**Kick-off memo: 3 kW servo motor with holding brake**

Builders of feed axes and small handling machines are asking us for an AC servo motor that keeps a vertical axis from dropping when power fails. We plan 3,000 a year. It is a mid-priced product: cost matters, but not ahead of life. Processes and suppliers are open.

**Ratings**
- 3 kW: 14.3 N m continuous at 2000 r/min, 42.9 N m for 3 s, in either direction.
- Smooth turning at crawling speed.
- With power off it holds at least 16 N m.
- Continuous duty in 40 °C air, bolted to a 400 x 400 x 20 mm aluminium plate. Storage down to -20 °C.

**Existing drive and cables**
- 220 V three-phase, 16.5 A continuous, 50 A for 3 s; 24 V for the brake.
- Encoder: 5 V, RS-485, 3.6 V battery. Absolute position, with turns counted while the drive is off.
- One six-pin circular plug for power, brake and earth; one seven-pin bayonet plug for the encoder. Both leave on the same side.

**Machine interface**
- 130 mm square flange, pilot 110 h7 x 5, four 9 mm holes on a 145 mm circle. M8 cap screws go in from the motor's side.
- Shaft 22 h6, 55 mm long, key 6 x 6 x 40, M6 thread in the end.
- Shaft loads: 1470 N radial at mid-key together with 490 N axial, either way. Bearings last 15,000 h at 2000 r/min.

**Limits**
- At most 285 mm behind the mounting face, 135 mm from axis to the end of the sockets, and 14 kg.
- IP65; IP54 is enough where the shaft comes out.
- A failed encoder can be replaced without disturbing brake or bearings.

**Design reasoning**

## What the axis asks for

Rated power is 14.3 N m × 209 rad/s = 3.0 kW. The front bearing sees more than the belt pull, because the load overhangs. Mid-key is 49.5 mm ahead of the front bearing, and the bearings stand 187.5 mm apart, so the front one carries 1470 × 237 / 187.5 = 1858 N and the rear one 388 N. Peak torque and the power-off hold go through the same frame.

## Fitting everything into 285 mm

| Choice | Taken | Alternative and why it loses |
|---|---|---|
| Winding | 12 coils, one a tooth; ends 12 mm long with their insulators | Distributed coils: ends cross one another and can reach a pole pitch, π × 90 / 10 = 28 mm. That could add 2 × 16 = 32 mm to a 255 mm motor, more than the 30 mm to spare |
| Brake position | Between rotor and rear bearing | Behind the bearing: needs another bearing wall and joint, and shortens the span to about 145 mm, so the front bearing carries 1972 N |
| Brake force | Springs | Permanent magnets: shorter, but weaker when hot, and release needs a controlled current |
| Middle housing | Extrusion | Die casting: 1° of draft over 140 mm costs 2.4 mm a side. Cast iron: 0.5 litres × 4.5 kg more a litre adds 2.3 kg and breaks the 14 kg limit |

The encoder goes last, under its own cap, so that it can be changed alone.

## Torque within 16.5 A

Ten poles and twelve slots suit tooth coils. The stator bore is 70 mm, the stack 84 mm and the gap over the banded magnets 0.6 mm. Each coil has 20 turns of 1.6 mm wire, and four in series make a phase.

- With 1 T in the gap a pole carries 1.18 mWb. Eighty turns at 167 Hz, with a winding factor of 0.93, then give 65 V a phase, and 3 × 65 × 16.5 / 209 = 15.4 N m.
- That is 113 V between lines. The peak takes 165 V at 2000 r/min, still below 220 V.
- At 50 A saturation takes its share. I estimate 43 N m, almost exactly the target.
- About 18 m of wire a phase has 0.22 Ω hot, so the copper loses 3 × 16.5² × 0.22 = 180 W.

Ten poles passing twelve teeth cog 60 times a turn, every 6°. Three magnet rows, each turned 2° from the last, spread one period evenly and cancel its main part.

## Keeping a hot stator tight in aluminium

A slip-fitted stack would gain about 0.14 mm of play at 120 °C, since aluminium grows more than steel. It would lose its heat path and its centring. I shrink it in instead: blanks of 120.2 +0.07/-0.035 in a 120 H6 bore give 0.14 to 0.27 mm of grip. At 180 °C the bore opens by 0.45 mm, so the stack drops onto its shoulder.

The tightest pair puts about 0.27 / 120 × 69,000 = 155 MPa into the wall at 20 °C, and about 30 MPa more at -20 °C. The loosest is only just tight if stack and housing are both at 120 °C. In service the stack is the warmer of the two, which helps. Even with both at 105 °C, 0.02 mm of grip presses with about 1 MPa and holds some 280 N m.

## Shaft, bearings and frame

A 6306 in front takes thrust both ways: collar and circlip hold its inner ring, flange and screwed retainer its outer. With 490 N of thrust the equivalent load is about 2000 N, so life is (27,000 / 2000)³ million turns, or 20,500 h. A 6204 floats on a wave washer behind; it carries 388 N of its 12.7 kN and lasts far longer. The washer's preload and the rotor's weight add about 80 N of thrust in front, which makes 2120 N and 17,200 h.

Bending is worst at the root of the 22 mm seal seat: 1470 N × 35.5 mm gives 50 MPa. Tripled by the sharp corner, that is 150 MPa, against some 400 MPa of fatigue strength for tempered 42CrMo4. Peak torque puts 42.9 / (4 × 0.069) = 155 N across each M5 flange screw; 5 kN of clamping at a friction of 0.15 carries 750 N.

## A brake that lets the bearing through

Twelve springs of 75 N press an armature, a lined disc and a fixed plate together. Two faces at a mean radius of 40.5 mm hold 2 × 900 × 0.0405 × 0.25 = 18 N m at a poor friction coefficient of 0.25, and 26 N m at 0.35. A 24 V coil lifts the armature 0.25 mm.

The brake's bore is 48 mm and the rear bearing 47 mm. The brake can therefore be built and tested in the rear housing, then pushed over the bearing. A cone on the splined hub centres the disc.

## Pieces, materials and processes

At 3,000 a year, dies pay for castings, laminations and moulded insulators. The bearing retainer, brake plates and socket plate are laser cut, which needs no die.

| Pieces | Material | Process and what it asks |
|---|---|---|
| Front flange, rear housing, encoder cap | A380 | Die cast with draft and cored holes; fits machined |
| Housing; socket riser | 6061-T6; 6063-T6 | Extruded: one section throughout, ends machined |
| Stator and rotor laminations, 168 each | M400-50A | Stamped from insulated strip, glued |
| Tooth insulators; slot separators | PPS-GF40 | Moulded; extruded |
| Slot liners | PEN | Die cut, folded |
| Coils | Copper | Wound in place |
| Winding and encoder boards | FR4 | Etched, assembled |
| Shaft | 42CrMo4 | Turned, milled, seats ground |
| Brake body, armature | S235 | Turned; laser cut; pole faces ground |
| Brake plate, disc, hub, bearing retainer | C45 | Laser cut, or turned and hobbed |
| Encoder stub, carrier, balance rings | 6061-T6 | Turned |
| Socket plate | 5052-H32 | Laser cut, tapped |
| Gaskets | FKM | Die cut |
| Lead grommet; dust cap | Silicone; TPE | Moulded |
| Brake spacers; brake springs | Stainless 303; spring steel | Turned, ends ground; coiled |
| Labels, hot-surface sign | PET | Die cut |

Bearings, seals, magnets, brake coil, linings, sockets and connectors are bought.

## Getting the leads out

A ring board joins the coils and carries a keyed header behind a window in the housing. Phase and brake leads pass through a grommet into the riser under the power socket. At 30 mm high, the riser leaves 14 mm to the 135 mm limit. Earth goes to lugs on both housing and riser. The encoder lead lies in a loop, so that the cap can be lifted before it is unplugged. Connectors are rated for at least 125 °C and leads for 180 °C.

## Building and opening it

1. Wind the stator, solder its board and shrink it in.
2. Build the rotor with both bearings and the front flange, then lower it in and screw the flange down.
3. Fit the brake in the rear housing and test it. Lead its plug out of the window, give it 24 V to free the disc, and push the rear end on.
4. Fit stub, carrier and encoder board; close the cap; plug in the power leads and fit the riser; press in the seal over a thin sleeve that covers the keyway, then the key.

Three cap screws and three board screws free the encoder. The brake needs the rear end off.

## Verdicts

| Target | Verdict |
|---|---|
| 14.3 N m continuous | Missed with the FR4 winding board; to be tested with a new one. 15.4 N m calculated, but the winding is estimated at 136 °C, and plain PET slot film is normally rated for 130 °C. The liners are therefore PEN film, rated for 155 °C, which costs more. The board is soldered to the coils, and FR4 too is normally rated for 130 °C. It must be glass-polyimide, rated above 155 °C, which also costs more |
| 42.9 N m for 3 s | To be tested; no real margin. If it falls short, the 84 mm stack must grow |
| Smooth at crawling speed | To be tested |
| 16 N m hold | Met: 18 N m at a coefficient of 0.25. Release when hot to be tested |
| 15,000 h | Fatigue life met, 17,200 h; grease life at about 105 °C to be worked out for the grease ordered |
| Flange, shaft | Met: 130 mm square, pilot 110 h7 x 5, four 9 mm holes on 145 mm; 22 h6 x 55 mm, key 6 x 6 x 40, M6. The seal seat is 22 mm too, with a 22 x 40 x 7 seal, as a 24 mm seat would take the first 5.5 mm of the shaft end. That leaves no shoulder to stop a hub, so the manual asks for one that clamps or has a set screw, clear of the seal |
| M8 heads | Open: a centred head clears the body by 0.5 mm, but a screw can shift by as much in its 9 mm hole. The 131 mm waist must shrink to 130 mm, then be tried |
| 285 mm; 135 mm | Met: 255 mm; 121 mm with the dust cap |
| 14 kg | Met by estimate, 12.5 kg |
| IP65, IP54 at the shaft | To be tested |
| Drive and cables | Supplies, pin counts and common side met; mating with the existing plugs, absolute position and turn counting on battery to be tested |
| Encoder change | Met: six screws, none of them in brake or bearings |
| Storage at -20 °C | To be tested. The tightest housing wall reaches 155 + 30 = 185 MPa, past the 170 MPa minimum yield of 6063-T6. It is therefore 6061-T6, with 240 MPa, which is slower to extrude. As 185 MPa is a mean and the wall thins to 5 mm at mid-panel, the cold test must show that it stays elastic there; if not, the blanks' upper limit must come down |
| Mid price | Not costed; to be worked out for 3,000 a year |

Other weak spots:
- I estimate about 105 °C at the case, above the usual 100 °C for NBR, so O-rings and gaskets of it would age. They and the lips of the sealing washers are FKM, which costs more. The bearings' own seals are usually NBR too, so both bearings must be ordered with FKM seals.
- A case that hot burns a hand. It has a hot-surface sign between nameplate and flange, and the manual asks for a guard wherever people can reach it.
- Neither socket has a free pin for a winding sensor, and the encoder's own temperature lags: at 50 A the copper, about 1 kg, takes 3 × 50² × 0.22 = 1,650 W and warms by about 4 K a second. The manual therefore has the drive's overload trip set to 16.5 A r.m.s. over repeated peaks and 50 A for 3 s. With the shaft turning, such a peak adds 1,650 W × 3 s / 385 J/K = 13 K and brings the winding from 136 to 149 °C, below the liners' 155 °C. At standstill one phase can take twice its share and warm by 26 K, to 162 °C for a few seconds. PEN's 155 °C is a rating for long life, which such short peaks hardly touch; the hot test of the peak must include this.

Next: put in the new winding board and waist, order the bearings with FKM seals, work out grease life and cost, then run all the tests named above, hot and cold. All of these hold up release.

design.py (build123d, millimetres) builds the pieces and their assembly, and ends with product, the parts list, where each made piece names the folder of its shop programs. Its other words: bodies: what moves as one, the first standing still; joins: how the copies of a body hold; joints: a tree, each at 0 in the pose drawn; after: joints that move first; flexible: thin and springy; stops: copies that meet at the end of a range; springs: their two ends; cables: drawn only; order: each copy with the way it comes from, and how far; show: about six seconds of the product at work; stands: false if it is held, hung or bolted down; mounted: what a wall, door or bench holds; in_place: wound, tied or threaded where it sits; carries: the load of its use; yearly: how many are made in a year; spec: the ratings, loads, sizes and flows of such a product; drives: what moves each axis; tools: tool points with their payload; tolerances: datums, sizes and fits that matter, by piece. Part 1 of 2:

FILE: design.py
"""AC servo motor with holding brake and magnetic encoder: 130 mm frame, 3 kW, 14.3 N m at 2000 r/min, 10 poles, 12 slots."""

from functools import cache
from math import acos, cos, degrees, hypot, radians, sin, tan

from build123d import *


# ---- Body, from the floor up
CAP_H, REAR_H, HOUSING_H, FLANGE_H = 42, 58, 140, 15
REAR_Z = CAP_H
HOUSING_Z = REAR_Z + REAR_H
FACE_Z = HOUSING_Z + HOUSING_H + FLANGE_H
FRAME, WAIST_D = 130, 131  # the waist clears the heads of ISO 4762 M8 mounting screws
PANEL_W, FLUTE_W, FLUTE_DEPTH, RIBS_W = 53, 6, 4, 86
EDGE_R, ROOT_R = 1.2, 1.6
TIE_X, TIE_Y, TIE_DEPTH = 36, -59, 14  # one M5 screw a side, the same on each side
SPIGOT_D, SPIGOT_H, RECESS_H = 126, 6, 6.2
SPIGOT_PLAY, LEAD_IN = 0.12, 0.5
CORD, GLAND_W, GLAND_DEPTH = 1.5, 2, 1.15  # O-rings and their grooves
STOCK = 0.5  # left on the castings for machining
CLEAR = {2.5: 2.9, 3: 3.4, 4: 4.5, 5: 5.5}
PITCH = {2.5: 0.45, 3: 0.5, 4: 0.7, 5: 0.8, 6: 1}
TAP_DRILL = {2.5: 2.05, 3: 2.5, 4: 3.3, 5: 4.2, 6: 5}

# ---- Front flange, from its mounting face: the 130 servo flange, pilot 110 h7, four holes on PCD 145
PLATE_T, CORNERS_D, PILOT_D, PILOT_H, MOUNT_PCD, MOUNT_D = 11, 165, 110, 5, 145, 9
NOTCH_W, NOTCH_DEPTH = 12, 7
FACE_POCKETS = [[(-49, -62, 1.2), (-16, -62, 1.2), (-16, -57, 1.2), (-31, -50.5, 8), (-44.5, -39, 1.2), (-44, -55, 4)],
                [(16, -62, 1.2), (27, -62, 1.2), (27, -52.5, 1.2), (16, -57, 1.2)]]  # x, y, corner radius
FACE_DIMPLES, FACE_POCKET_DEPTH = [(47, -60), (42, -49)], 5.5
DISH_D, DISH_DEPTH, WEB_BACK, NOSE_D, NOSE_H = 100, 1, 5, 50, 4.5
FLANGE_ROOM_D, FRONT_HUB_D, FLANGE_RIBS, RIB_T = 114, 81, 8, 3.5
FRONT_BORE, FRONT_OD, FRONT_W, FRONT_RACE_D, FRONT_DEPTH = 30, 72, 19, 44.6, 8  # bearing 6306
FRONT_Z = FACE_Z - FRONT_DEPTH - FRONT_W
SEAL_BORE, SEAL_OD, SEAL_W, SEAL_DEPTH = 22, 40, 7, 3  # the seal runs on the 22 h6 of the shaft end
ABUTMENT_D, THROAT_D = 65, 35
RETAINER_D, RETAINER_T, RETAINER_PCD = 90, 4, 82
NIP = 0.3  # the bearing stands this far out of its hub, so that the retainer clamps it
SPOT_D, SPOT_DEPTH, BONDED_SEAL_T = 8, 2, 1  # sealed seats of the retainer screws

# ---- Housing, from its rear joint face
STATOR_D, EXTRUDED_BORE, STACK_Z = 120, 118, 128
WINDOW_W, WINDOW_H, WINDOW_AT, WINDOW_R = 32, 11, 12.5, 4
GROMMET_WALL, GROMMET_RIM, GROMMET_BEAD, GROMMET_BEAD_L = 1, 1.2, 0.6, 0.9
EARTH_X, EARTH_AT, EARTH_WASHER_T, LUG_T = 9, 24, 0.5, 0.8

# ---- Rear housing, from its back face
REAR_DRAFT, REAR_WALL, REAR_ROOM_D = 0.7, 4, 124
SEAT_D, SEAT_H, SEAT_BORE = 71, 5, 34  # the encoder's seat
REAR_BORE, REAR_OD, REAR_W, REAR_RACE_D, REAR_BEARING_AT, WAVE_H = 20, 47, 14, 28.6, 1, 2  # bearing 6204
REAR_HUB_D, BRAKE_AT, BRAKE_PILOT_D, BRAKE_PILOT_H, BRAKE_PILOT_PLAY = 56, 13, 52, 2, 0.1
BOSS_PCD, BOSS_D, BRAKE_SCREW_ANGLE, CARRIER_SCREW_ANGLE = 60, 9, 90, 30
DOWEL_D, DOWEL_L, DOWEL_R, DOWEL_OUT, DOWEL_BOSS_H = 5, 12, 51, 4, 12  # an ISO 2338 pin on one rib clocks the brake
RIB_CORE = (-37, -58)  # the ribs without a screw are cored too
TIE_WAIST_AT, BOSS_WAIST_AT = 20, 2  # where the two core pins of a screw hole meet

# ---- Encoder cap and its socket
CAP_D, CAP_DRAFT, CAP_WALL = 76.5, 0.8, 3
EAR_PCD, EAR_W, EAR_T, EAR_ANGLE = 88, 9, 8, 90
CHEEK_X, CHEEK_Y, CHEEK_D = 20, -34, 13  # the rim swells on both sides of the boss
BOSS_W, BOSS_OUT, BOSS_ROOM, BOSS_ARM = 40, 61, 34, 25
SIGNAL_Z, SOCKET_PLATE, SOCKET_PLATE_T, PLATE_R, PLATE_SCREWS = 21, 40, 5, 1.5, 31
SIGNAL_FLANGE, SIGNAL_FLANGE_T, SIGNAL_SCREWS, SIGNAL_HOLE = 26.5, 2, 21, 16
SIGNAL_BARREL_D, SIGNAL_BARREL_H, SIGNAL_PIN_R, SIGNAL_BACK = 15.5, 12, 3.8, 7
GASKET_T, GASKET_GAP = 1, 0.85  # free, and squeezed by its four screws
GASKET_HOLE, PLATE_GASKET_BORE = 3.2, 33
PLATE_OUT = BOSS_OUT + GASKET_GAP
SIGNAL_OUT = PLATE_OUT + SOCKET_PLATE_T + GASKET_GAP

# ---- Power socket on its riser, and the labels
POWER_Z, RISER_W, RISER_H, RISER_R, RISER_WALL, POWER_SCREWS = 127, 50, 30, 4, 3.5, 42
POWER_FLANGE_T, POWER_BARREL_D, POWER_BARREL_H, POWER_PIN_R, POWER_BACK = 3, 36, 19, 8, 6
SHELL_WASHER_T = 0.4  # serrated washers earth the socket's shell through its screws
BOND_UP, BOND_BOSS_D, BOND_SEAT, BOND_THREAD = 17, 8, 7, 9  # the riser's own earth point
TRACK_UP, TRACK_WALL, TRACK_LIP = -6.5, 1.6, 1.2  # the riser's track for the brake's connector
RISER_OUT = FRAME / 2 + GASKET_GAP
POWER_OUT = RISER_OUT + RISER_H + GASKET_GAP
DUST_D, DUST_H, DUST_WALL, DUST_DISH_D, DUST_DISH, TAB_W, TAB_OUT, TAB_BLEND = 41, 21, 2, 32, 1.5, 10, 27, 3
NAMEPLATE, NAMEPLATE_Z, BRAKE_LABEL, BRAKE_LABEL_Z, LABEL_T = (50, 30, 1), 169, (34, 21, 3), 61.5, 0.2
HOT_SIGN, HOT_SIGN_Z = 40, 210  # the side of a triangle, and its middle

# ---- Shaft end: 22 h6, with a DIN 6885 key 6 x 6 x 40
SHAFT_D, SHAFT_OUT, END_THREAD_DEPTH, CENTRE_D = 22, 55, 16, 9.5
KEY_W, KEY_H, KEY_L, KEY_SEAT, KEY_FROM_TIP, KEY_JACK = 6, 6, 40, 3.5, 3, 10.5
KEY_FIT = 0.02  # keyway P9
SHAFT_ANGLE = -8  # the key stands this far from the socket side
TIP_Z = FACE_Z + SHAFT_OUT
KEY_Z = TIP_Z - KEY_FROM_TIP - KEY_L / 2

# ---- Stator
SLOTS, LAM_T, LAMS = 12, 0.5, 168
CORE_STEEL = "electrical steel M400-50A"  # EN 10106 strip for stator and rotor, insulated on both faces by its mill: class C-5 of ASTM A976
STACK = LAM_T * LAMS
STACK_MID = STACK_Z + STACK / 2
STATOR_BORE, TOOTH_W, SLOT_MOUTH = 70, 10, 4.5
STATOR_ANGLE = -4  # brings the phase header, which stands between the leads of two coils, behind the window
# The stack is shrunk into the housing at 180 C. The limits of blank and bore keep it tight at 120 C; the cold test must show that the housing's wall stays elastic at -20 C.
SHRINK_FIT, BLANK_LIMITS, STATOR_SEAT_FIT = 0.2, (-0.035, 0.07), "H6"
SHOE_AT, SLOT_FLOOR_AT, SLOT_R = 37.5, 53.8, 0.5  # the shoe along its tooth, the floor along its slot
PEG_AT, PEG_HOLE, PEG_D, PEG_L = 56.5, 2.5, 2.4, 3
LINER_T, LINER_R = 0.25, 0.5
LINER_OUT = 3  # walls and lips stand out of both ends of the slot and lap the insulators: 3 of creepage from coil to iron
SEPARATOR_T, SEPARATOR_HEAD_W, SEPARATOR_HEAD_TO, SEPARATOR_OUT, SEPARATOR_PLAY = 1, 8, 37.8, 6.5, 0.1
SADDLE_H, FENCE_H, FENCE_T, FENCE_W, OUTER_FENCE_H, OUTER_FENCE_T, OUTER_FENCE_W = 4.7, 9, 1.5, 12.6, 12, 1.8, 26
SADDLE_WALL = 1.6
# 20 turns in three nested layers that shorten toward the bore. Between two finished coils they leave a lane of 4.7,
# wider than the slot's mouth, for a winding needle of 4.
WIRE_D, WIRE_PITCH, WIRE_BEND, LAYER_TURNS = 1.6, 1.7, 2.5, (9, 7, 4)
BAY_FROM, BAY_TO, FIRST_TURN_AT, FOOT_TO = 38.3, 54.4, 52.9, 58.2  # along the tooth
RING_OD, RING_ID, RING_T, LEAD_HOLE, FEED_HOLE = 114, 72, 2, 1.9, 2.2
RING_Z = STACK_Z - OUTER_FENCE_H - RING_T

# ---- Keyed connectors of the power leads. Each: the header's width, depth and height, then the plug's length and how deep it goes in
PHASE_HEADER, PHASE_PLUG_L, PHASE_PLUG_IN = (20, 13, 6), 21, 8
PHASE_X, PHASE_OUT, PHASE_PITCH, PHASE_PINS_OUT = 3, 56, 6, 46.5  # under the winding board, facing the window
PHASE_PIN_D, PHASE_PIN_L = 2, 2.5  # they end 1.8 short of the coils
FEEDS = {phase: (PHASE_X + k * PHASE_PITCH, -PHASE_PINS_OUT) for k, phase in enumerate("UVW", -1)}
BRAKE_RECEPTACLE, BRAKE_PLUG_L, BRAKE_PLUG_IN = (7, 12, 5), 10, 5
RECEPTACLE_AT, RECEPTACLE_GRIP = 12, 0.1  # its mouth, along the riser's track
BRAKE_LEAD_D, BRAKE_LEAD_PITCH, BRAKE_LEAD_BEND = 1.4, 2, 4.4

# ---- Rotor
POLES, ROWS, STAGGER = 10, 3, 2
ROW_L = STACK / ROWS
CORE_BORE, CORE_FIT, CORE_FLAT_AT, CORE_RIB_D = 30, 0.04, 29.6, 63.4  # the shaft is knurled under the core and both balance rings
LIGHTENING_D, LIGHTENING_PCD = 7, 44
MAGNET_W, MAGNET_T, MAGNET_CROWN_R, BAND_T = 17, 4.5, 22, 0.3
BALANCE_D, BALANCE_T = 62, 3
COLLAR_D, NECK_D, BEARING_FIT = 37, 29, 0.01
HUB_BORE = 25
CLIPS = {HUB_BORE: (1.2, 23.9, 1.3), FRONT_BORE: (1.5, 28.6, 1.6)}  # DIN 471: thickness, groove diameter, groove width

# ---- Brake, from the back of its body
BRAKE_Z = REAR_Z + BRAKE_AT
BRAKE_D, BRAKE_BORE, BRAKE_H = 112, 48, 22  # the rear bearing passes through the whole brake
BRAKE_RECESS_H, DOWEL_PLAY = 3, 0.2
FIELD_ID, FIELD_OD, FIELD_DEPTH, FIELD_H = 70, 92, 16, 15
AIR_GAP, ARMATURE_T, BRAKE_PLATE_T, PLATES_ID = 0.25, 5.75, 3.75, 56
DISC_D, DISC_T, LINING_OD, LINING_ID, LINING_T = 94, 3, 92, 70, 1.5
SPACER_D, SPACER_PCD, SPACER_ANGLE, SPACER_PLAY = 7, 102, 90, 0.3  # the spacers also keep the loose disc within the hub's lead-in
SPACER_L = AIR_GAP + ARMATURE_T + DISC_T + 2 * LINING_T
SPRINGS, SPRING_D, SPRING_WIRE, SPRING_COILS, SPRING_FREE, POCKET_D, POCKET_DEPTH = 12, 7, 1.2, 9, 23.7, 7.5, 17  # in the outer pole, between the spacers
SPRING_L = POCKET_DEPTH + AIR_GAP
LEAD_SLOT_W, LEAD_SLOT_DEPTH, BRAKE_LEAD_AT = 5, 6, 18  # open toward the pole face: the coil drops in with its leads on
HUB_Z, HUB_L, HUB_SPLINE_L, HUB_NECK_D, HUB_LEAD_IN = 80, 18, 12, 37, 3.5
SPLINE_MODULE, SPLINE_TEETH, SPLINE_ANGLE, SPLINE_PLAY, DISC_BORE = 1.5, 34, 20, 0.1, 49  # the play is 0.22 degrees
HUB_KEY_W, HUB_KEY_H, HUB_KEY_L, HUB_KEY_SEAT, HUB_KEYWAY_TO = 8, 7, 16, 4, 15.8  # DIN 6885 for 25 mm
ARMATURE_Z = BRAKE_Z + BRAKE_H + AIR_GAP

# ---- Encoder
SHAFT_Z = REAR_Z
CARRIER_Z = REAR_Z - SEAT_H
CARRIER_D, CARRIER_T, CARRIER_H, CARRIER_BORE, CARRIER_SPIGOT_H, CARRIER_PLAY, SCALLOP_D = 67, 3, 9, 30, 2, 0.05, 9
BOARD_D, BOARD_T, BOARD_PCD, BOARD_SCREW_ANGLE = 48, 1.6, 40, 90
BOARD_Z = CARRIER_Z - CARRIER_H
STUB_D, STUB_L, STUB_FLATS, STUB_PILOT_D, STUB_PILOT_L, STUB_THREAD_L = 14, 11.7, 12, 8, 3, 10
TARGET_D, TARGET_H = 6, 2.5
ENCODER_HEADER, HEADER_Y, HEADER_PITCH, PLUG_L, PLUG_IN = (18, 9.4, 6.4), -18.5, 2, 11, 7  # Molex DuraClik, seven ways


# ---- Shared geometry
def polar(radius, angle):
    return radius * cos(radians(angle)), radius * sin(radians(angle))


def bolt_circle(pcd, count, start):
    return [polar(pcd / 2, start + k * 360 / count) for k in range(count)]


def square(pitch):
    return [(sx * pitch / 2, sy * pitch / 2) for sx, sy in ((1, 1), (-1, 1), (-1, -1), (1, -1))]


def lean(height, draft):
    return height * tan(radians(draft))


def side(out, z):
    """A plane that faces the socket side, this far out from the axis."""
    return Plane((0, -out, z), x_dir=(1, 0, 0), z_dir=(0, -1, 0))


def polygon(points, plane=Plane.XZ):
    """A sketch through (u, v) or (u, v, corner radius)."""
    with BuildSketch(plane) as sketch:
        with BuildLine():
            Polyline(*[p[:2] for p in points], close=True)
        make_face()
        for u, v, radius in (p for p in points if len(p) == 3):
            fillet(sketch.vertices().sort_by_distance((u, v, 0))[0], radius)
    return sketch.sketch


def drafted(sketch, depth, angle):
    """The sketch extruded backward from its plane, with draft on its walls."""
    plane = Plane(sketch.faces()[0])
    with BuildPart() as prisms:
        for face in sketch.faces():
            with BuildPart() as prism:
                extrude(face, amount=-depth)
                draft(prism.faces().sort_by(Axis(plane.origin, plane.z_dir))[1:-1], plane, -angle)
    return prisms.part


def core_pin(*profile):
    """What a core pin leaves free: (radius, z) along its flank."""
    with BuildPart() as pin:
        revolve(polygon([(0, profile[0][1]), *profile, (0, profile[-1][1])]), Axis.Z)
    return pin.part


def drill_depth(size, depth):
    return depth + 3 * PITCH[size]


@cache
def tapped(size, depth):
    """A blind tapped hole, downward from z = 0, with the drill's point."""
    core, floor = TAP_DRILL[size] / 2, drill_depth(size, depth)
    with BuildPart() as hole:
        revolve(polygon([(0, 0), (size / 2, 0), (size / 2, -depth), (core, -depth), (core, -floor), (0, -floor - lean(core, 20))]), Axis.Z)
    return hole.part


def on_each_side(x, y):
    return [(x, y), (-y, x), (-x, -y), (y, -x)]


TIES, RIB_CORES = on_each_side(TIE_X, TIE_Y), on_each_side(*RIB_CORE)
MOUNTS = bolt_circle(MOUNT_PCD, 4, 45)
RETAINER_SCREWS = bolt_circle(RETAINER_PCD, 4, 45)
BRAKE_SCREWS = bolt_circle(BOSS_PCD, 3, BRAKE_SCREW_ANGLE)
CARRIER_SCREWS = bolt_circle(BOSS_PCD, 3, CARRIER_SCREW_ANGLE)
BOARD_SCREWS = bolt_circle(BOARD_PCD, 3, BOARD_SCREW_ANGLE)
EARS = bolt_circle(EAR_PCD, 3, EAR_ANGLE)
SPACERS = bolt_circle(SPACER_PCD, 3, SPACER_ANGLE)
POCKETS = [spot for k, spot in enumerate(bolt_circle(SPACER_PCD, SPRINGS + 3, SPACER_ANGLE)) if k % (SPRINGS // 3 + 1)]
DOWEL = polar(DOWEL_R, CARRIER_SCREW_ANGLE)
FLIP = (180, 0, 0)


def body_outline(z):
    """The body's section: a round waist with a panel, two flutes and two ribs on each side."""
    with BuildSketch(Plane.XY.offset(z)) as outline:
        Circle(WAIST_D / 2)
        Rectangle(FRAME - 2 * FLUTE_DEPTH, FRAME - 2 * FLUTE_DEPTH, mode=Mode.INTERSECT)
        Rectangle(FRAME, RIBS_W)
        Rectangle(RIBS_W, FRAME)
        with PolarLocations(FRAME / 2, 4), GridLocations(0, PANEL_W + FLUTE_W, 1, 2):
            Rectangle(2 * FLUTE_DEPTH, FLUTE_W, mode=Mode.SUBTRACT)
        corners = [(v.X, v.Y, 0) for v in outline.vertices()]
        for radius, outer in ((ROOT_R, False), (EDGE_R, True)):
            fillet([outline.vertices().sort_by_distance(c)[0] for c in corners if (max(map(abs, c)) > FRAME / 2 - 1) == outer], radius)
    return outline.sketch


def spigot_recess(mouth, way):
    """Half section of the bore that takes a housing spigot, from its mouth inward."""
    r = SPIGOT_D / 2
    return [(r + 0.4, mouth), (r, mouth + way), (r, mouth + way * RECESS_H), (r - 4, mouth + way * RECESS_H)]


# ---- Front flange
HUB_END = NIP - FRONT_DEPTH - FRONT_W
BEARING_BORE = [(FRONT_OD / 2 + LEAD_IN, HUB_END), (FRONT_OD / 2, HUB_END + LEAD_IN), (FRONT_OD / 2, -FRONT_DEPTH), (ABUTMENT_D / 2 - 1, -FRONT_DEPTH)]
SEAL_SEAT = [(SEAL_OD / 2 + 0.3, NOSE_H), (SEAL_OD / 2, NOSE_H - LEAD_IN), (SEAL_OD / 2, -SEAL_DEPTH), (THROAT_D / 2 - 1, -SEAL_DEPTH)]


def bored(profile, clear):
    """The section that a boring tool takes out along a profile, open past its mouth by clear."""
    (r, mouth), floor = profile[0], profile[-1][1]
    return polygon([(0, mouth + clear), (r, mouth + clear), *profile, (0, floor)])


@cache
def flange_casting():
    back, hub_end, top = -FLANGE_H - STOCK, HUB_END - STOCK, PILOT_H + STOCK
    ledge, recess_r, bore_r = back + RECESS_H, SPIGOT_D / 2 - STOCK, FRONT_OD / 2 - 0.3
    with BuildPart() as casting:
        with BuildSketch(-Plane.XY.offset(-PLATE_T), mode=Mode.PRIVATE) as plate:
            Rectangle(FRAME, FRAME)
            Circle(CORNERS_D / 2, mode=Mode.INTERSECT)
            fillet(plate.vertices(), 2)
        add(drafted(plate.sketch, PLATE_T + STOCK, 1.5))
        add(drafted(body_outline(-PLATE_T), -PLATE_T - back, 2.5))
        # pilot ring
        revolve(polygon([(0, 0), (PILOT_D / 2 + 0.7, 0), (PILOT_D / 2 + 0.4, top), (0, top)]), Axis.Z)
        # dish between pilot and seal nose, and the room behind the web
        revolve(polygon([(NOSE_D / 2, top), (NOSE_D / 2 + 0.6, -DISH_DEPTH, 1.5), (DISH_D / 2 - 0.6, -DISH_DEPTH, 1.5), (DISH_D / 2, top)]), Axis.Z, mode=Mode.SUBTRACT)
        revolve(polygon([(0, back), (recess_r + 0.2, back), (recess_r - 0.3, ledge), (recess_r - 2.5, ledge), (recess_r - 3.5, ledge + 0.8), (FLANGE_ROOM_D / 2, ledge + 0.8), (FLANGE_ROOM_D / 2 - 0.4, -WEB_BACK, 1.5), (0, -WEB_BACK)]), Axis.Z, mode=Mode.SUBTRACT)
        # ribs, sloping from the hub to the rim
        with BuildSketch(Plane.XY.offset(-WEB_BACK + 0.5), mode=Mode.PRIVATE) as ribs:
            with PolarLocations((FRONT_HUB_D + FLANGE_ROOM_D) / 4, FLANGE_RIBS):
                Rectangle((FLANGE_ROOM_D - FRONT_HUB_D) / 2 + 3, RIB_T)
        with BuildPart():
            add(drafted(ribs.sketch, 14, 2.5))
            revolve(polygon([(FRONT_HUB_D / 2, hub_end), (FLANGE_ROOM_D / 2 - 6, ledge + 1), (recess_r, ledge + 1), (recess_r, hub_end)]), Axis.Z, mode=Mode.SUBTRACT)
        # bearing hub with four screw bosses
        revolve(polygon([(0, -WEB_BACK + 1), (FRONT_HUB_D / 2 + 3, -WEB_BACK + 1), (FRONT_HUB_D / 2 + 3, -WEB_BACK), (FRONT_HUB_D / 2, -WEB_BACK, 1.5), (FRONT_HUB_D / 2 - 0.8, hub_end), (0, hub_end)]), Axis.Z)
        with Locations([(x, y, hub_end) for x, y in RETAINER_SCREWS]):
            Cone(BOSS_D / 2, BOSS_D / 2 + 0.8, -WEB_BACK - hub_end + 0.5, align=(Align.CENTER, Align.CENTER, Align.MIN))
        # cored bore
        revolve(polygon([(0, hub_end), (bore_r, hub_end), (bore_r - 0.7, -FRONT_DEPTH - STOCK), (ABUTMENT_D / 2, -FRONT_DEPTH - STOCK), (ABUTMENT_D / 2 - 0.4, -WEB_BACK, 1),
                         (THROAT_D / 2, -WEB_BACK), (THROAT_D / 2 + 0.3, STOCK - SEAL_DEPTH), (SEAL_OD / 2 - 0.8, STOCK - SEAL_DEPTH), (SEAL_OD / 2 - 0.3, top), (0, top)]), Axis.Z, mode=Mode.SUBTRACT)
        # cored notches, and pockets that keep the corners' walls even
        with BuildSketch(Plane.XY.offset(STOCK), mode=Mode.PRIVATE) as notches:
            with PolarLocations(0, 4), Locations((TIE_X, TIE_Y - NOTCH_W / 2)):
                SlotCenterToCenter(NOTCH_W, NOTCH_W - 0.6, rotation=90)
        add(drafted(notches.sketch, NOTCH_DEPTH, 3), mode=Mode.SUBTRACT)
        with PolarLocations(0, 4):
            add([drafted(polygon(pocket, Plane.XY.offset(STOCK)), FACE_POCKET_DEPTH + STOCK, 4) for pocket in FACE_POCKETS], mode=Mode.SUBTRACT)
        for spots, pin in ((MOUNTS, core_pin((MOUNT_D / 2 - 0.3, STOCK), (MOUNT_D / 2 - 0.7, -PLATE_T))),
                           (TIES, core_pin((CLEAR[5] / 2 - 0.3, STOCK - NOTCH_DEPTH), (CLEAR[5] / 2 - 0.6, -PLATE_T), (CLEAR[5] / 2 - 0.3, back))),
                           (RETAINER_SCREWS, core_pin((CLEAR[4] / 2 - 0.6, -DISH_DEPTH), (CLEAR[4] / 2 - 0.85, -WEB_BACK), (CLEAR[4] / 2 - 0.3, hub_end))),
                           (RIB_CORES, core_pin((2.6, back + 5), (3, back))),
                           ([spot for dimple in FACE_DIMPLES for spot in on_each_side(*dimple)], core_pin((2.3, STOCK), (1.9, -FACE_POCKET_DEPTH - 1)))):
            with Locations(spots):
                add(pin, mode=Mode.SUBTRACT)
    return casting.part


def make_front_flange():
    reach = CORNERS_D / 2 + 1
    with BuildPart() as flange:
        add(flange_casting())
        # mounting face, pilot and seal nose
        revolve(polygon([(reach, 0), (PILOT_D / 2, 0), (PILOT_D / 2, PILOT_H - LEAD_IN), (PILOT_D / 2 - LEAD_IN, PILOT_H), (NOSE_D / 2 + 5, PILOT_H), (NOSE_D / 2 + 5, NOSE_H), (0, NOSE_H), (0, 10), (reach, 10)]), Axis.Z, mode=Mode.SUBTRACT)
        # joint face and spigot recess
        recess = spigot_recess(-FLANGE_H, 1)
        revolve(polygon([(reach, -FLANGE_H), *recess, (recess[-1][0], -FLANGE_H - 2), (reach, -FLANGE_H - 2)]), Axis.Z, mode=Mode.SUBTRACT)
        split(bisect_by=Plane.XY.offset(HUB_END), keep=Keep.TOP)
        revolve(bored(BEARING_BORE, -1), Axis.Z, mode=Mode.SUBTRACT)
        revolve(bored(SEAL_SEAT, 1), Axis.Z, mode=Mode.SUBTRACT)
        for spots, d in ((MOUNTS, MOUNT_D), (TIES, CLEAR[5]), (RETAINER_SCREWS, CLEAR[4])):
            with Locations(spots):
                Hole(d / 2)
        with Locations(RETAINER_SCREWS):
            Hole(SPOT_D / 2, SPOT_DEPTH)
        # screw notches, open to the sides
        with BuildSketch():
            with PolarLocations(0, 4), Locations((TIE_X, TIE_Y - NOTCH_W / 2)):
                SlotCenterToCenter(NOTCH_W, NOTCH_W, rotation=90)
        extrude(amount=-NOTCH_DEPTH, mode=Mode.SUBTRACT)
    return flange.part


# ---- Housing
def spigot(d, root, height, way):
    """Half section of a spigot with its O-ring groove, from its root to its end."""
    r, middle, end = (d - SPIGOT_PLAY) / 2, root + way * height / 2, root + way * height
    floor = d / 2 - GLAND_DEPTH
    return [(r, root), (r, middle - way * GLAND_W / 2), (floor, middle - way * GLAND_W / 2), (floor, middle + way * GLAND_W / 2), (r, middle + way * GLAND_W / 2), (r, end - way * LEAD_IN), (r - LEAD_IN, end)]


STATOR_SEAT = [(STATOR_D / 2 + LEAD_IN, HOUSING_H + SPIGOT_H), (STATOR_D / 2, HOUSING_H + SPIGOT_H - 1), (STATOR_D / 2, STACK_Z - HOUSING_Z), (EXTRUDED_BORE / 2 - 0.5, STACK_Z - HOUSING_Z)]
RISER_THREAD = 5.6


def make_housing():
    with BuildPart() as housing:
        extrude(body_outline(0), amount=HOUSING_H)
        for root, way in ((0, -1), (HOUSING_H, 1)):
            revolve(polygon([(0, root), *spigot(SPIGOT_D, root, SPIGOT_H, way), (0, root + way * SPIGOT_H)]), Axis.Z)
        Hole(EXTRUDED_BORE / 2)
        revolve(bored(STATOR_SEAT, 1), Axis.Z, mode=Mode.SUBTRACT)
        with Locations([Location((x, y, HOUSING_H)) for x, y in TIES] + [Location((x, y, 0), FLIP) for x, y in TIES]):
            add(tapped(5, TIE_DEPTH), mode=Mode.SUBTRACT)
        # under the riser: its four threads, the leads' window and the earth thread
        with Locations(side(FRAME / 2, POWER_Z - HOUSING_Z)), Locations(square(POWER_SCREWS)):
            add(tapped(3, RISER_THREAD), mode=Mode.SUBTRACT)
        with BuildSketch(side(FRAME / 2, 0)):
            with Locations((0, WINDOW_AT)):
                RectangleRounded(WINDOW_W, WINDOW_H, WINDOW_R)
            with Locations((EARTH_X, EARTH_AT)):
                Circle(4 / 2)
        extrude(amount=-12, mode=Mode.SUBTRACT)
    return housing.part


def window_outline(over):
    with BuildSketch() as outline:
        RectangleRounded(WINDOW_W + 2 * over, WINDOW_H + 2 * over, WINDOW_R + over)
    return outline.sketch


def make_lead_grommet():
    """Lines the window: a rim outside, and a bead that springs out behind the curved wall."""
    with BuildPart() as grommet:
        extrude(window_outline(GROMMET_BEAD), amount=-FRAME / 4)
        with Locations((0, 0, -FRAME / 2)):
            Cylinder(EXTRUDED_BORE / 2, 2 * WINDOW_H, rotation=(90, 0, 0), mode=Mode.INTERSECT)
        extrude(window_outline(0), amount=-FRAME / 4)
        with Locations((0, 0, -FRAME / 2)):
            Cylinder(EXTRUDED_BORE / 2 - GROMMET_BEAD_L, 2 * WINDOW_H, rotation=(90, 0, 0), mode=Mode.SUBTRACT)
        extrude(window_outline(GROMMET_RIM), amount=GROMMET_RIM)
        extrude(window_outline(-GROMMET_WALL), amount=FRAME / 4, both=True, mode=Mode.SUBTRACT)
    return grommet.part


# ---- Rear housing
REAR_HUB_END = BRAKE_AT + BRAKE_PILOT_H
WAVE_AT = REAR_BEARING_AT - WAVE_H
REAR_SEAT = [(REAR_OD / 2 + LEAD_IN, REAR_HUB_END), (REAR_OD / 2, REAR_HUB_END - LEAD_IN), (REAR_OD / 2, WAVE_AT), (SEAT_BORE / 2, WAVE_AT), (SEAT_BORE / 2, -SEAT_H - 1)]
BRAKE_SEAT = [((BRAKE_PILOT_D - BRAKE_PILOT_PLAY) / 2, REAR_HUB_END), ((BRAKE_PILOT_D - BRAKE_PILOT_PLAY) / 2, BRAKE_AT)]
COVER_THREAD = 7
DOWEL_AT = BRAKE_AT + DOWEL_OUT - DOWEL_L


@cache
def rear_casting():
    top, hub_end, seat = REAR_H + STOCK, REAR_HUB_END + STOCK, -SEAT_H - STOCK
    ledge, recess_r, room_r, bore_r = top - RECESS_H, SPIGOT_D / 2 - STOCK, REAR_ROOM_D / 2, REAR_OD / 2 - 0.3
    upright = (Align.CENTER, Align.CENTER, Align.MIN)
    with BuildPart() as casting:
        add(drafted(body_outline(top), REAR_H + 2 * STOCK, REAR_DRAFT))
        revolve(polygon([(0, 0), (SEAT_D / 2 + 0.7, 0), (SEAT_D / 2 + 0.4, seat), (0, seat)]), Axis.Z)
        # the brake's room, round the bearing hub
        revolve(polygon([(0, top), (recess_r + 0.2, top), (room_r + 0.1, ledge), (room_r - 1.1, REAR_WALL, 2), (SEAT_D / 2 - 3, REAR_WALL, 1), (SEAT_D / 2 - 3.5, 0, 1.2),
                         (REAR_HUB_D / 2 + 0.7, 0, 1.2), (REAR_HUB_D / 2, BRAKE_AT + STOCK), (BRAKE_PILOT_D / 2 + 0.7, BRAKE_AT + STOCK), (BRAKE_PILOT_D / 2 + 0.4, hub_end), (0, hub_end)]), Axis.Z, mode=Mode.SUBTRACT)
        # six ribs with the bosses for brake and encoder screws, and three bosses for the cap's and one for the brake's dowel
        with BuildSketch(-Plane.XY.offset(REAR_WALL - 1), mode=Mode.PRIVATE) as ribs:
            with PolarLocations((BOSS_PCD + REAR_ROOM_D) / 4, 6, CARRIER_SCREW_ANGLE):
                Rectangle((REAR_ROOM_D - BOSS_PCD) / 2, RIB_T)
        add(drafted(ribs.sketch, 7, 4))
        with Locations([(x, y, -STOCK) for x, y in BRAKE_SCREWS + CARRIER_SCREWS]):
            Cone(BOSS_D / 2 + 0.7, BOSS_D / 2, BRAKE_AT + 2 * STOCK, align=upright)
        with Locations([(x, y, REAR_WALL - 1) for x, y in EARS]):
            Cone(3.6, 3.2, 8.5, align=upright)
        with Locations((*DOWEL, REAR_WALL - 1)):
            Cone(BOSS_D / 2 + 0.5, BOSS_D / 2, DOWEL_BOSS_H - REAR_WALL + 1, align=upright)
        # cored bore and screw holes
        revolve(polygon([(0, hub_end), (bore_r, hub_end), (bore_r - 0.8, WAVE_AT + STOCK), (SEAT_BORE / 2 - 0.7, WAVE_AT + STOCK), (SEAT_BORE / 2 - 0.3, seat), (0, seat)]), Axis.Z, mode=Mode.SUBTRACT)
        for spots, pin in ((TIES, core_pin((CLEAR[5] / 2 + 0.4, -STOCK), (CLEAR[5] / 2 + 0.05, TIE_WAIST_AT), (CLEAR[5] / 2 + 0.7, top))),
                           (RIB_CORES, core_pin((2.6, REAR_WALL - 0.5), (3.9, top))),
                           ([DOWEL], core_pin((DOWEL_D / 2 - 0.9, DOWEL_AT), (DOWEL_D / 2 - 0.4, DOWEL_BOSS_H))),
                           (BRAKE_SCREWS, core_pin((CLEAR[4] / 2 - 0.3, seat), (CLEAR[4] / 2 - 0.7, BOSS_WAIST_AT), (CLEAR[4] / 2 - 0.3, BRAKE_AT + STOCK))),
                           (CARRIER_SCREWS, core_pin((1.4, seat), (1.25, BOSS_WAIST_AT), (2.1, BOSS_WAIST_AT), (2.5, BRAKE_AT + STOCK)))):
            with Locations(spots):
                add(pin, mode=Mode.SUBTRACT)
    return casting.part


def make_rear_housing():
    reach = CORNERS_D / 2
    with BuildPart() as rear:
        add(rear_casting())
        # joint face, spigot recess, brake seat and bearing seat
        split(bisect_by=Plane.XY.offset(REAR_H), keep=Keep.BOTTOM)
        revolve(bored(spigot_recess(REAR_H, -1), 1), Axis.Z, mode=Mode.SUBTRACT)
        revolve(polygon([(0, REAR_HUB_END), *BRAKE_SEAT, (EAR_PCD / 2, BRAKE_AT), (EAR_PCD / 2, REAR_H / 2), (0, REAR_H / 2)]), Axis.Z, mode=Mode.SUBTRACT)
        revolve(bored(REAR_SEAT, 1), Axis.Z, mode=Mode.SUBTRACT)
        # back face and the cap's spigot
        revolve(polygon([(reach, 0), *spigot(SEAT_D, 0, SEAT_H, -1), (SEAT_BORE / 2 + LEAD_IN, -SEAT_H), (SEAT_BORE / 2 - LEAD_IN, 2 * LEAD_IN - SEAT_H), (SEAT_BORE / 2 - LEAD_IN, -10), (reach, -10)]), Axis.Z, mode=Mode.SUBTRACT)
        for spots, d in ((BRAKE_SCREWS, CLEAR[4]), (CARRIER_SCREWS, 4)):
            with Locations(spots):
                Hole(d / 2)
        with Locations([Location((x, y, 0), FLIP) for x, y in EARS]):
            add(tapped(3, COVER_THREAD), mode=Mode.SUBTRACT)
        with Locations((*DOWEL, DOWEL_BOSS_H)):
            CounterSinkHole(DOWEL_D / 2, DOWEL_D / 2 + 0.3, DOWEL_BOSS_H - DOWEL_AT + 0.5, counter_sink_angle=90)
    return rear.part


# ---- Encoder cap
CAP_SEAT = [(SEAT_D / 2 + 0.4, CAP_H), (SEAT_D / 2, CAP_H - 1), (SEAT_D / 2, CAP_H - SEAT_H - 0.5), (SEAT_D / 2 - 1.5, CAP_H - SEAT_H - 0.5)]
CAP_ROOM = [(0, CAP_H + STOCK), (SEAT_D / 2 - 0.3, CAP_H + STOCK), (SEAT_D / 2 - 1.4, CAP_WALL, 2), (0, CAP_WALL)]
PLATE_THREAD = 7


@cache
def cap_casting():
    top, out = CAP_H + STOCK, BOSS_OUT + STOCK
    with BuildPart() as casting:
        with BuildSketch(Plane.XY.offset(top), mode=Mode.PRIVATE) as outline:
            Circle(CAP_D / 2)
            with Locations((0, -out / 2 - 1)):
                Rectangle(BOSS_W, out + 2)
            fillet(outline.vertices().filter_by_position(Axis.Y, -CAP_D / 2, -1), 2)
        add(drafted(outline.sketch, top, CAP_DRAFT))
        split(bisect_by=side(out, 0), keep=Keep.BOTTOM)
        fillet(casting.edges().group_by(Axis.Z)[0].sort_by(Axis.Y)[1:], 1)
        # three ears, and the rim's cheeks
        with BuildSketch(Plane.XY.offset(top), mode=Mode.PRIVATE) as ears:
            with PolarLocations(EAR_PCD / 2 - EAR_W / 2, 3, EAR_ANGLE):
                SlotCenterToCenter(EAR_W, EAR_W)
            with Locations((-CHEEK_X, CHEEK_Y), (CHEEK_X, CHEEK_Y)):
                Circle(CHEEK_D / 2)
        add(drafted(ears.sketch, EAR_T + STOCK, 2))
        revolve(polygon(CAP_ROOM), Axis.Z, mode=Mode.SUBTRACT)
        # the lead's way through the boss leaves a post in each corner
        with BuildSketch(side(out, SIGNAL_Z), mode=Mode.PRIVATE) as way:
            Rectangle(BOSS_ROOM, BOSS_ARM)
            with Locations((0, -0.5)):
                Rectangle(BOSS_ARM, BOSS_ROOM - 3)
            fillet(way.vertices(), 1.15)
        add(drafted(way.sketch, out - CAP_D / 3, 1.3), mode=Mode.SUBTRACT)
        # a pocket thins the boss's roof
        with BuildSketch(Plane.XY.offset(top), mode=Mode.PRIVATE) as pocket:
            with Locations((0, -(CAP_D / 2 + BOSS_OUT - CAP_WALL) / 2)):
                RectangleRounded(BOSS_ARM, BOSS_OUT - CAP_WALL - CAP_D / 2, 2)
        add(drafted(pocket.sketch, 4, 5), mode=Mode.SUBTRACT)
        with Locations([(way * (CHEEK_X - 2.5), CHEEK_Y - 2) for way in (-1, 1)]):
            add(core_pin((1.6, top - 6.5), (2, top)), mode=Mode.SUBTRACT)
        with Locations(EARS):
            add(core_pin((CLEAR[3] / 2, CAP_H - EAR_T), (CLEAR[3] / 2 + 0.4, top)), mode=Mode.SUBTRACT)
    return casting.part


def make_encoder_cap():
    with BuildPart() as cap:
        add(cap_casting())
        split(bisect_by=Plane.XY.offset(CAP_H), keep=Keep.BOTTOM)
        split(bisect_by=side(BOSS_OUT, 0), keep=Keep.BOTTOM)
        revolve(bored(CAP_SEAT, 1), Axis.Z, mode=Mode.SUBTRACT)
        with Locations(side(BOSS_OUT, SIGNAL_Z)), Locations(square(PLATE_SCREWS)):
            add(tapped(3, PLATE_THREAD), mode=Mode.SUBTRACT)
    return cap.part


# ---- Sockets and what carries them; each is built outward along z
def make_socket_plate():
    with BuildPart() as plate:
        with BuildSketch():
            RectangleRounded(SOCKET_PLATE, SOCKET_PLATE, PLATE_R)
        extrude(amount=SOCKET_PLATE_T)
        Hole(SIGNAL_HOLE / 2)
        with Locations(square(PLATE_SCREWS)):
            Hole(CLEAR[3] / 2)
        with Locations(square(SIGNAL_SCREWS)):
            Hole(3 / 2)
    return plate.part


def make_plate_gasket():
    with BuildPart() as gasket:
        with BuildSketch():
            RectangleRounded(SOCKET_PLATE, SOCKET_PLATE, PLATE_R)
            Circle(PLATE_GASKET_BORE / 2, mode=Mode.SUBTRACT)
            with Locations(square(PLATE_SCREWS)):
                Circle(GASKET_HOLE / 2, mode=Mode.SUBTRACT)
        extrude(amount=GASKET_T)
    return gasket.part


def make_socket_gasket():
    with BuildPart() as gasket:
        with BuildSketch():
            RectangleRounded(SIGNAL_FLANGE, SIGNAL_FLANGE, 2.5)
            Circle(SIGNAL_HOLE / 2, mode=Mode.SUBTRACT)
            with Locations(square(SIGNAL_SCREWS)):
                Circle(GASKET_HOLE / 2, mode=Mode.SUBTRACT)
        extrude(amount=GASKET_T)
    return gasket.part


SIGNAL_PINS = [(0, 0), *bolt_circle(2 * SIGNAL_PIN_R, 6, 0)]
POWER_PINS = dict(zip(("PE", "brake +", "U", "V", "W", "brake -"), bolt_circle(2 * POWER_PIN_R, 6, 90)))


def make_encoder_socket():
    t, r, top = SIGNAL_FLANGE_T, SIGNAL_BARREL_D / 2, SIGNAL_FLANGE_T + SIGNAL_BARREL_H
    with BuildPart() as socket:
        with BuildSketch():
            RectangleRounded(SIGNAL_FLANGE, SIGNAL_FLANGE, 2.5)
            with Locations(square(SIGNAL_SCREWS)):
                Circle(3.2 / 2, mode=Mode.SUBTRACT)
        extrude(amount=t)
        revolve(polygon([(0, -3), (r, -3), (r, t), (r + 1.3, t), (r + 1.3, t + 1.5), (r, t + 2), (r, top - 0.3), (r - 0.3, top), (r - 1, top), (r - 1, t + 2), (0, t + 2)]), Axis.Z)
        # three bayonet studs, the key, and seven pins with their solder cups
        with Locations((0, 0, top - 2.5)), PolarLocations(r, 3, 270):
            Cylinder(1, 1.8, rotation=(0, 90, 0))
        with Locations((0, r - 1.2, t + 6)):
            Box(1.5, 1, 8)
        with Locations([(x, y, t + 5) for x, y in SIGNAL_PINS]):
            Cylinder(0.5, 6)
        with Locations([(x, y, -SIGNAL_BACK / 2) for x, y in SIGNAL_PINS]):
            Cylinder(0.8, SIGNAL_BACK)
    return socket.part


RISER_ROOM = RISER_W - 2 * RISER_WALL
RECEPTACLE_X = (BRAKE_RECEPTACLE[2] - RISER_ROOM) / 2


def riser_section(hole):
    """A square frame with a screw port in each corner."""
    with BuildSketch() as room:
        Rectangle(RISER_ROOM, RISER_ROOM)
        with Locations(square(POWER_SCREWS)):
            Circle(RISER_WALL + 0.8, mode=Mode.SUBTRACT)
        fillet(room.vertices(), 1.5)
    with BuildSketch() as frame:
        RectangleRounded(RISER_W, RISER_W, RISER_R)
        add(room.sketch, mode=Mode.SUBTRACT)
        with Locations(square(POWER_SCREWS)):
            Circle(hole / 2, mode=Mode.SUBTRACT)
    return frame.sketch


def riser_profile():
    """The frame with a fifth port for its earth screw, and a track that grips the brake's receptacle."""
    width, _, height = BRAKE_RECEPTACLE
    with BuildSketch() as profile:
        add(riser_section(CLEAR[3]))
        with Locations((0, BOND_UP)):
            Circle(BOND_BOSS_D / 2)
            Rectangle(BOND_BOSS_D, RISER_ROOM / 2 - BOND_UP + 1, align=(Align.CENTER, Align.MIN))
            Circle(TAP_DRILL[4] / 2, mode=Mode.SUBTRACT)
        with Locations((RECEPTACLE_X, TRACK_UP)):
            RectangleRounded(height + 2 * TRACK_WALL, width + 2 * TRACK_WALL, TRACK_WALL)
            Rectangle(height, width - RECEPTACLE_GRIP, mode=Mode.SUBTRACT)
            Rectangle(height, width - 2 * TRACK_LIP, align=(Align.MIN, Align.CENTER), mode=Mode.SUBTRACT)
    return profile.sketch


def make_socket_riser():
    with BuildPart() as riser:
        extrude(riser_profile(), amount=RISER_H)
        # the earth port is cut back from the housing's end for lug and screw, and tapped
        with BuildSketch():
            with Locations((0, BOND_UP)):
                Rectangle(2 * BOND_BOSS_D, RISER_ROOM - 2 * BOND_UP)
        extrude(amount=BOND_SEAT, mode=Mode.SUBTRACT)
        with Locations((0, BOND_UP, 0)):
            Hole(4 / 2, BOND_SEAT + BOND_THREAD)
    return riser.part


def make_riser_gasket():
    with BuildPart() as gasket:
        extrude(riser_section(GASKET_HOLE), amount=GASKET_T)
    return gasket.part


def make_power_socket():
    t, r, top = POWER_FLANGE_T, POWER_BARREL_D / 2, POWER_FLANGE_T + POWER_BARREL_H
    with BuildPart() as socket:
        with BuildSketch():
            RectangleRounded(RISER_W, RISER_W, RISER_R)
        extrude(amount=t)
        fillet(socket.edges().group_by(Axis.Z)[-1], 1)
        with Locations(square(POWER_SCREWS)):
            Hole(CLEAR[3] / 2)
        revolve(polygon([(0, -2), (r - 6, -2), (r - 6, t), (r, t), (r, top - 1), (r - 1, top), (r - 2.5, top), (r - 2.5, t + 3), (0, t + 3)]), Axis.Z)
        # the key, and six pins with their solder cups
        with Locations((0, r - 3, t + 9)):
            Box(3, 2, 14)
        with Locations([(x, y, t + 9) for x, y in POWER_PINS.values()]):
            Cylinder(3.5 / 2, 12)
        with Locations([(x, y, -POWER_BACK / 2) for x, y in POWER_PINS.values()]):
            Cylinder(2, POWER_BACK)
    return socket.part


def make_dust_cap():
    r, inner, dish, h, w = DUST_D / 2, POWER_BARREL_D / 2, DUST_DISH_D / 2, DUST_H, DUST_WALL
    with BuildPart() as cap:
        revolve(polygon([(inner, 0), (r + 0.1, 0), (r - 0.2, h, 0.8), (dish, h), (dish - 2, h - DUST_DISH), (0, h - DUST_DISH), (0, h - DUST_DISH - w), (dish - 2, h - DUST_DISH - w), (dish - 0.8, h - w), (inner - 0.3, h - w)]), Axis.Z)
        # pull tab, blended into the rim
        with BuildSketch(Plane.XY.offset(h - w)) as tab:
            Circle(r - 0.6)
            with Locations((0, (inner + TAB_OUT) / 2 - 0.5)):
                RectangleRounded(TAB_W, TAB_OUT - inner + 1, 1.5)
            fillet(tab.vertices().filter_by_position(Axis.Y, inner, r), TAB_BLEND)
            Circle(inner, mode=Mode.SUBTRACT)
            Rectangle(TAB_W + 2 * TAB_BLEND, TAB_OUT, align=(Align.CENTER, Align.MIN), mode=Mode.INTERSECT)
        extrude(amount=w)
    return cap.part


def make_nameplate():
    with BuildPart() as label:
        with BuildSketch():
            RectangleRounded(*NAMEPLATE)
        extrude(amount=LABEL_T)
    return label.part


def make_brake_label():
    with BuildPart() as label:
        with BuildSketch():
            RectangleRounded(*BRAKE_LABEL)
        extrude(amount=LABEL_T)
    return label.part


def make_hot_surface_sign():
    """A warning triangle."""
    w, h = HOT_SIGN / 2, HOT_SIGN * sin(radians(60)) / 2
    with BuildPart() as sign:
        extrude(polygon([(-w, -h, 3), (w, -h, 3), (0, h, 3)], Plane.XY), amount=LABEL_T, dir=(0, 0, 1))
    return sign.part


# ---- Shaft, from its rear end. Each step: diameter, and the height above the floor at which it ends
SHAFT_STEPS = [(REAR_BORE + BEARING_FIT, REAR_Z + REAR_BEARING_AT + REAR_W), (HUB_BORE - 0.02, HUB_Z + HUB_L), (NECK_D, STACK_Z - BALANCE_T - 2),
               (CORE_BORE + CORE_FIT, STACK_Z + STACK + BALANCE_T), (COLLAR_D, FRONT_Z),
               (FRONT_BORE + BEARING_FIT, FRONT_Z + FRONT_W + 4.5), (SHAFT_D, TIP_Z)]
UNGROUND = (NECK_D, CORE_BORE + CORE_FIT, COLLAR_D)
KNURL = (STACK_Z - BALANCE_T - SHAFT_Z, STACK_Z + STACK + BALANCE_T - 1 - SHAFT_Z)
CLIP_GROOVES = {HUB_BORE: HUB_Z - CLIPS[HUB_BORE][2] - SHAFT_Z, FRONT_BORE: FRONT_Z + FRONT_W - SHAFT_Z}
KEYWAYS = [(KEY_W - KEY_FIT, KEY_L, SHAFT_D / 2 - KEY_SEAT, KEY_Z - SHAFT_Z), (HUB_KEY_W, HUB_KEY_L, HUB_BORE / 2 - HUB_KEY_SEAT, HUB_Z + HUB_L / 2 - SHAFT_Z)]  # width, length, floor, middle
SHAFT_L = TIP_Z - SHAFT_Z


def shaft_profile(stock=0.0):
    """The outline from the rear end to the tip, with a lead-in on each outer corner, and with this much stock on the ground seats."""
    points, radii = [], [0, *(d / 2 for d, _ in SHAFT_STEPS), 0]
    for below, above, z in zip(radii, radii[1:], [0, *(end - SHAFT_Z for _, end in SHAFT_STEPS)]):
        small, large, way = min(below, above), max(below, above), 1 if above > below else -1
        root, rim = (r if 2 * r in (0, *UNGROUND) else r + stock for r in (small, large))
        step = large - small
        edge = small if step < 1 else large - min(0.3 * step, LEAD_IN if small else 2 * LEAD_IN)
        shoulder = [(root, z), (edge, z)] if edge > root else [(root, z + way * (root - edge))]
        points += [*shoulder, (rim, z + way * (rim - edge))][::way]
    return points


def make_shaft():
    with BuildPart() as shaft:
        revolve(polygon(shaft_profile()), Axis.Z)
        for seat, z in CLIP_GROOVES.items():
            _, floor, width = CLIPS[seat]
            with BuildSketch(Plane.XY.offset(z)):
                Circle(seat / 2 + 1)
                Circle(floor / 2, mode=Mode.SUBTRACT)
            extrude(amount=width, mode=Mode.SUBTRACT)
        for width, length, floor, z in KEYWAYS:
            with BuildSketch(side(floor, z)):
                SlotOverall(length, width, rotation=90)
            extrude(amount=width, mode=Mode.SUBTRACT)
        # M6 in both ends, each under a 60 degree centre; the rear one has the stub's pilot bore
        with Locations(Location((0, 0, SHAFT_L)), Location((0, 0, 0), FLIP)):
            add(tapped(6, END_THREAD_DEPTH), mode=Mode.SUBTRACT)
            Cone(0, CENTRE_D / 2, lean(CENTRE_D / 2, 60), align=(Align.CENTER, Align.CENTER, Align.MAX), mode=Mode.SUBTRACT)
        Cylinder(STUB_PILOT_D / 2, 2 * (STUB_PILOT_L + 1), mode=Mode.SUBTRACT)
    return shaft.part


def make_key(width, height, length, jack=None):
    with BuildPart() as key:
        with BuildSketch():
            SlotOverall(length, width, rotation=90)
        extrude(amount=height)
        chamfer(key.edges().filter_by(Plane.XY), 0.3)
        if jack:
            with Locations((0, jack, height)):
                CounterSinkHole(3 / 2, 4 / 2, counter_sink_angle=90)
    return key.part


# ---- Standard parts
@cache
def make_screw(size, length):
    """ISO 4762."""
    head, key = {3: (5.5, 2.5), 4: (7, 3), 5: (8.5, 4)}[size]
    tip = 0.12 * size
    with BuildPart() as screw:
        revolve(polygon([(0, -length), (size / 2 - tip, -length), (size / 2, tip - length), (size / 2, 0), (head / 2, 0), (head / 2, 0.9 * size), (head / 2 - 0.1 * size, size), (0, size)]), Axis.Z)
        with BuildSketch(Plane.XY.offset(size)):
            RegularPolygon(key / 2, 6, major_radius=False)
        extrude(amount=-0.55 * size, mode=Mode.SUBTRACT)
    return screw.part


def make_dowel():
    """ISO 2338."""
    with BuildPart() as dowel:
        Cylinder(DOWEL_D / 2, DOWEL_L, align=(Align.CENTER, Align.CENTER, Align.MIN))
        chamfer(dowel.edges().filter_by(GeomType.CIRCLE), LEAD_IN)
    return dowel.part


def make_ring(bore, outside, height):
    with BuildPart() as ring:
        with BuildSketch():
            Circle(outside / 2)
            Circle(bore / 2, mode=Mode.SUBTRACT)
        extrude(amount=height)
    return ring.part


def make_inner_ring(bore, race, width):
    with BuildPart() as ring:
        revolve(polygon([(bore / 2 + 0.6, 0), (race / 2, 0), (race / 2, width), (bore / 2 + 0.6, width), (bore / 2, width - 0.6), (bore / 2, 0.6)]), Axis.Z)
    return ring.part


def make_outer_ring(race, outside, width):
    r, inner = outside / 2, race / 2 + 0.3
    with BuildPart() as ring:
        revolve(polygon([(inner, 0), (r - 0.6, 0), (r, 0.6), (r, width - 0.6), (r - 0.6, width), (inner, width)]), Axis.Z)
    return ring.part


def make_shaft_seal():
    r, lip, w = SEAL_OD / 2 + 0.1, SEAL_BORE / 2 - 0.2, SEAL_W
    with BuildPart() as seal:
        revolve(polygon([(lip + 1, 0), (r - 0.5, 0), (r, 0.8), (r, w), (r - 1.8, w), (r - 1.8, 2), (lip + 3, 2), (lip + 3.2, w - 1, 1), (lip + 0.8, w - 1), (lip, w - 2), (lip, w - 3), (lip + 1, 2)]), Axis.Z)
    return seal.part


def make_o_ring(outside):
    with BuildPart() as ring:
        Torus((outside - CORD) / 2, CORD / 2)
    return ring.part


def make_circlip(seat):
    """DIN 471, for a shaft of this diameter."""
    thickness, groove, _ = CLIPS[seat]
    with BuildPart() as clip:
        with BuildSketch():
            with Locations((0, -0.6)):
                Circle(groove / 2 + 2 * thickness)
            with Locations((-3, groove / 2 + 2), (3, groove / 2 + 2)):
                Circle(2.3)
                Circle(1, mode=Mode.SUBTRACT)
            Circle(groove / 2, mode=Mode.SUBTRACT)
            Rectangle(2, seat, align=(Align.CENTER, Align.MIN), mode=Mode.SUBTRACT)
        extrude(amount=thickness)
    return clip.part

def make_wave_washer():
    """Three waves in 0.5 strip."""
    rise = WAVE_H + 0.3 - 0.5  # 3.5 high when free; drawn 0.3 into the ring that it presses
    rims = [Edge.make_spline([Vector(*polar(d / 2, a), rise * (1 - cos(radians(3 * a))) / 2) for a in range(0, 360, 10)], periodic=True) for d in (REAR_OD - 8, REAR_OD - 1)]
    with BuildPart() as washer:
        add(Solid.extrude(Face.make_surface_from_curves(*rims), (0, 0, 0.5)))
    return washer.part


LUG_BARREL = (-5, 5, 8)


def make_earth_lug():
    x, y, height = LUG_BARREL
    with BuildPart() as lug:
        with BuildSketch():
            Circle(4)
            with Locations((x / 2, y / 2)):
                SlotCenterToCenter(hypot(x, y), 5, rotation=135)
            Circle(4.3 / 2, mode=Mode.SUBTRACT)
        extrude(amount=LUG_T)
        with Locations((x, y, height / 2)):
            Cylinder(2.2, height)
    return lug.part


def plug_section(header):
    """The plug's body with its polarising rib."""
    width, _, height = header
    with BuildSketch(Plane.XZ) as section:
        RectangleRounded(width - 2, height - 1.6, 0.8)
        with Locations((-width / 5, height / 2 - 0.8)):
            Rectangle(width / 5, 0.8)
    return section.sketch


def make_header(header, plug_in):
    """A keyed shroud whose mouth lies at y = 0 and faces -y; its contacts are left out"""
    with BuildPart() as shroud:
        Box(*header, align=(Align.CENTER, Align.MIN, Align.CENTER))
        extrude(plug_section(header), amount=-plug_in, mode=Mode.SUBTRACT)
    return shroud.part


def make_phase_header():
    with BuildPart() as header:
        add(make_header(PHASE_HEADER, PHASE_PLUG_IN))
        with BuildSketch(Plane.XY.offset(PHASE_HEADER[2] / 2)):
            with Locations((0, PHASE_OUT - PHASE_PINS_OUT)), GridLocations(PHASE_PITCH, 0, len(FEEDS), 1):
                Circle(PHASE_PIN_D / 2)
        extrude(amount=PHASE_PIN_L)
    return header.part


def make_plug(header, length):
    with BuildPart() as plug:
        extrude(plug_section(header), amount=length)
    return plug.part


# ---- Stator. Teeth lie along x; a slot's points are given along and across the tooth before it
def in_slot(along, across):
    """A point of the tooth's frame, with the slot centred on x."""
    c, s = polar(1, -180 / SLOTS)
    return along * c - across * s, along * s + across * c


def both_halves(half):
    """These points, then their mirror images across x."""
    return [*half, *((x, -y, *radius) for x, y, *radius in reversed(half))]


def whole_slot(mouth, inset, radius):
    """From one side of the mouth round the floor, this far from the iron, to the other side."""
    x = SLOT_FLOOR_AT - inset
    return both_halves([*mouth, (x, (TOOTH_W / 2 + inset) / cos(radians(180 / SLOTS)) - lean(x, 180 / SLOTS), radius)])


SHOE_TIP, SHOE_ROOT = (STATOR_BORE / 2 + 1.1, -SLOT_MOUTH / 2), in_slot(SHOE_AT, TOOTH_W / 2)
SLOT_OUTLINE = whole_slot([(STATOR_BORE / 2 - 1, -SLOT_MOUTH / 2), SHOE_TIP, SHOE_ROOT], 0, SLOT_R)
TEETH = [k * 360 / SLOTS for k in range(SLOTS)]


def make_stator_lamination():
    with BuildPart() as lamination:
        with BuildSketch():
            Circle((STATOR_D + SHRINK_FIT) / 2)
            Circle(STATOR_BORE / 2, mode=Mode.SUBTRACT)
            with PolarLocations(0, SLOTS, 180 / SLOTS):
                add(polygon(SLOT_OUTLINE, Plane.XY), mode=Mode.SUBTRACT)
            with PolarLocations(PEG_AT, SLOTS):
                Circle(PEG_HOLE / 2, mode=Mode.SUBTRACT)
        extrude(amount=LAM_T)
    return lamination.part


def on_shoe(across, inset):
    """The point of a slot that lies this far from its middle line and this far behind a shoe."""
    way = (Vector(SHOE_ROOT) - Vector(SHOE_TIP)).normalized()
    tip = Vector(SHOE_TIP) + way.rotate(Axis.Z, 90) * inset
    return tip.X - (across + tip.Y) * way.X / way.Y, -across


def liner_line():
    """The middle of the liner's film, with a lip behind each shoe."""
    inset = LINER_T / 2
    shoe, flank = (Vector(SHOE_ROOT) - Vector(SHOE_TIP)).normalized().rotate(Axis.Z, 90), Vector(in_slot(0, 1))
    root = Vector(SHOE_ROOT) + (shoe + flank) * inset / (1 + shoe.dot(flank))
    return [point[:2] for point in whole_slot([on_shoe(SLOT_MOUTH / 2, inset), (root.X, root.Y)], inset, 0)]


def make_slot_liner():
    with BuildPart() as liner:
        with BuildSketch(Plane.XY.offset(-LINER_OUT)):
            with BuildLine():
                FilletPolyline(*liner_line(), radius=LINER_R + LINER_T / 2)
            trace(line_width=LINER_T)
        extrude(amount=STACK + 2 * LINER_OUT, dir=(0, 0, 1))
    return liner.part


def separator_section():
    """A T: the blade parts the slot's two coils, and the head lies on the liner's lips and shuts the mouth."""
    half = [on_shoe(SLOT_MOUTH / 2, LINER_T), on_shoe(SEPARATOR_HEAD_W / 2, LINER_T), (SEPARATOR_HEAD_TO, -SEPARATOR_HEAD_W / 2, 0.3),
            (SEPARATOR_HEAD_TO, -SEPARATOR_T / 2, 0.5), (SLOT_FLOOR_AT - LINER_T - SEPARATOR_PLAY, -SEPARATOR_T / 2, 0.3)]
    return polygon(both_halves(half), Plane.XY.offset(-SEPARATOR_OUT))


def make_phase_separator():
    with BuildPart() as separator:
        extrude(separator_section(), amount=STACK + 2 * SEPARATOR_OUT, dir=(0, 0, 1))
    return separator.part
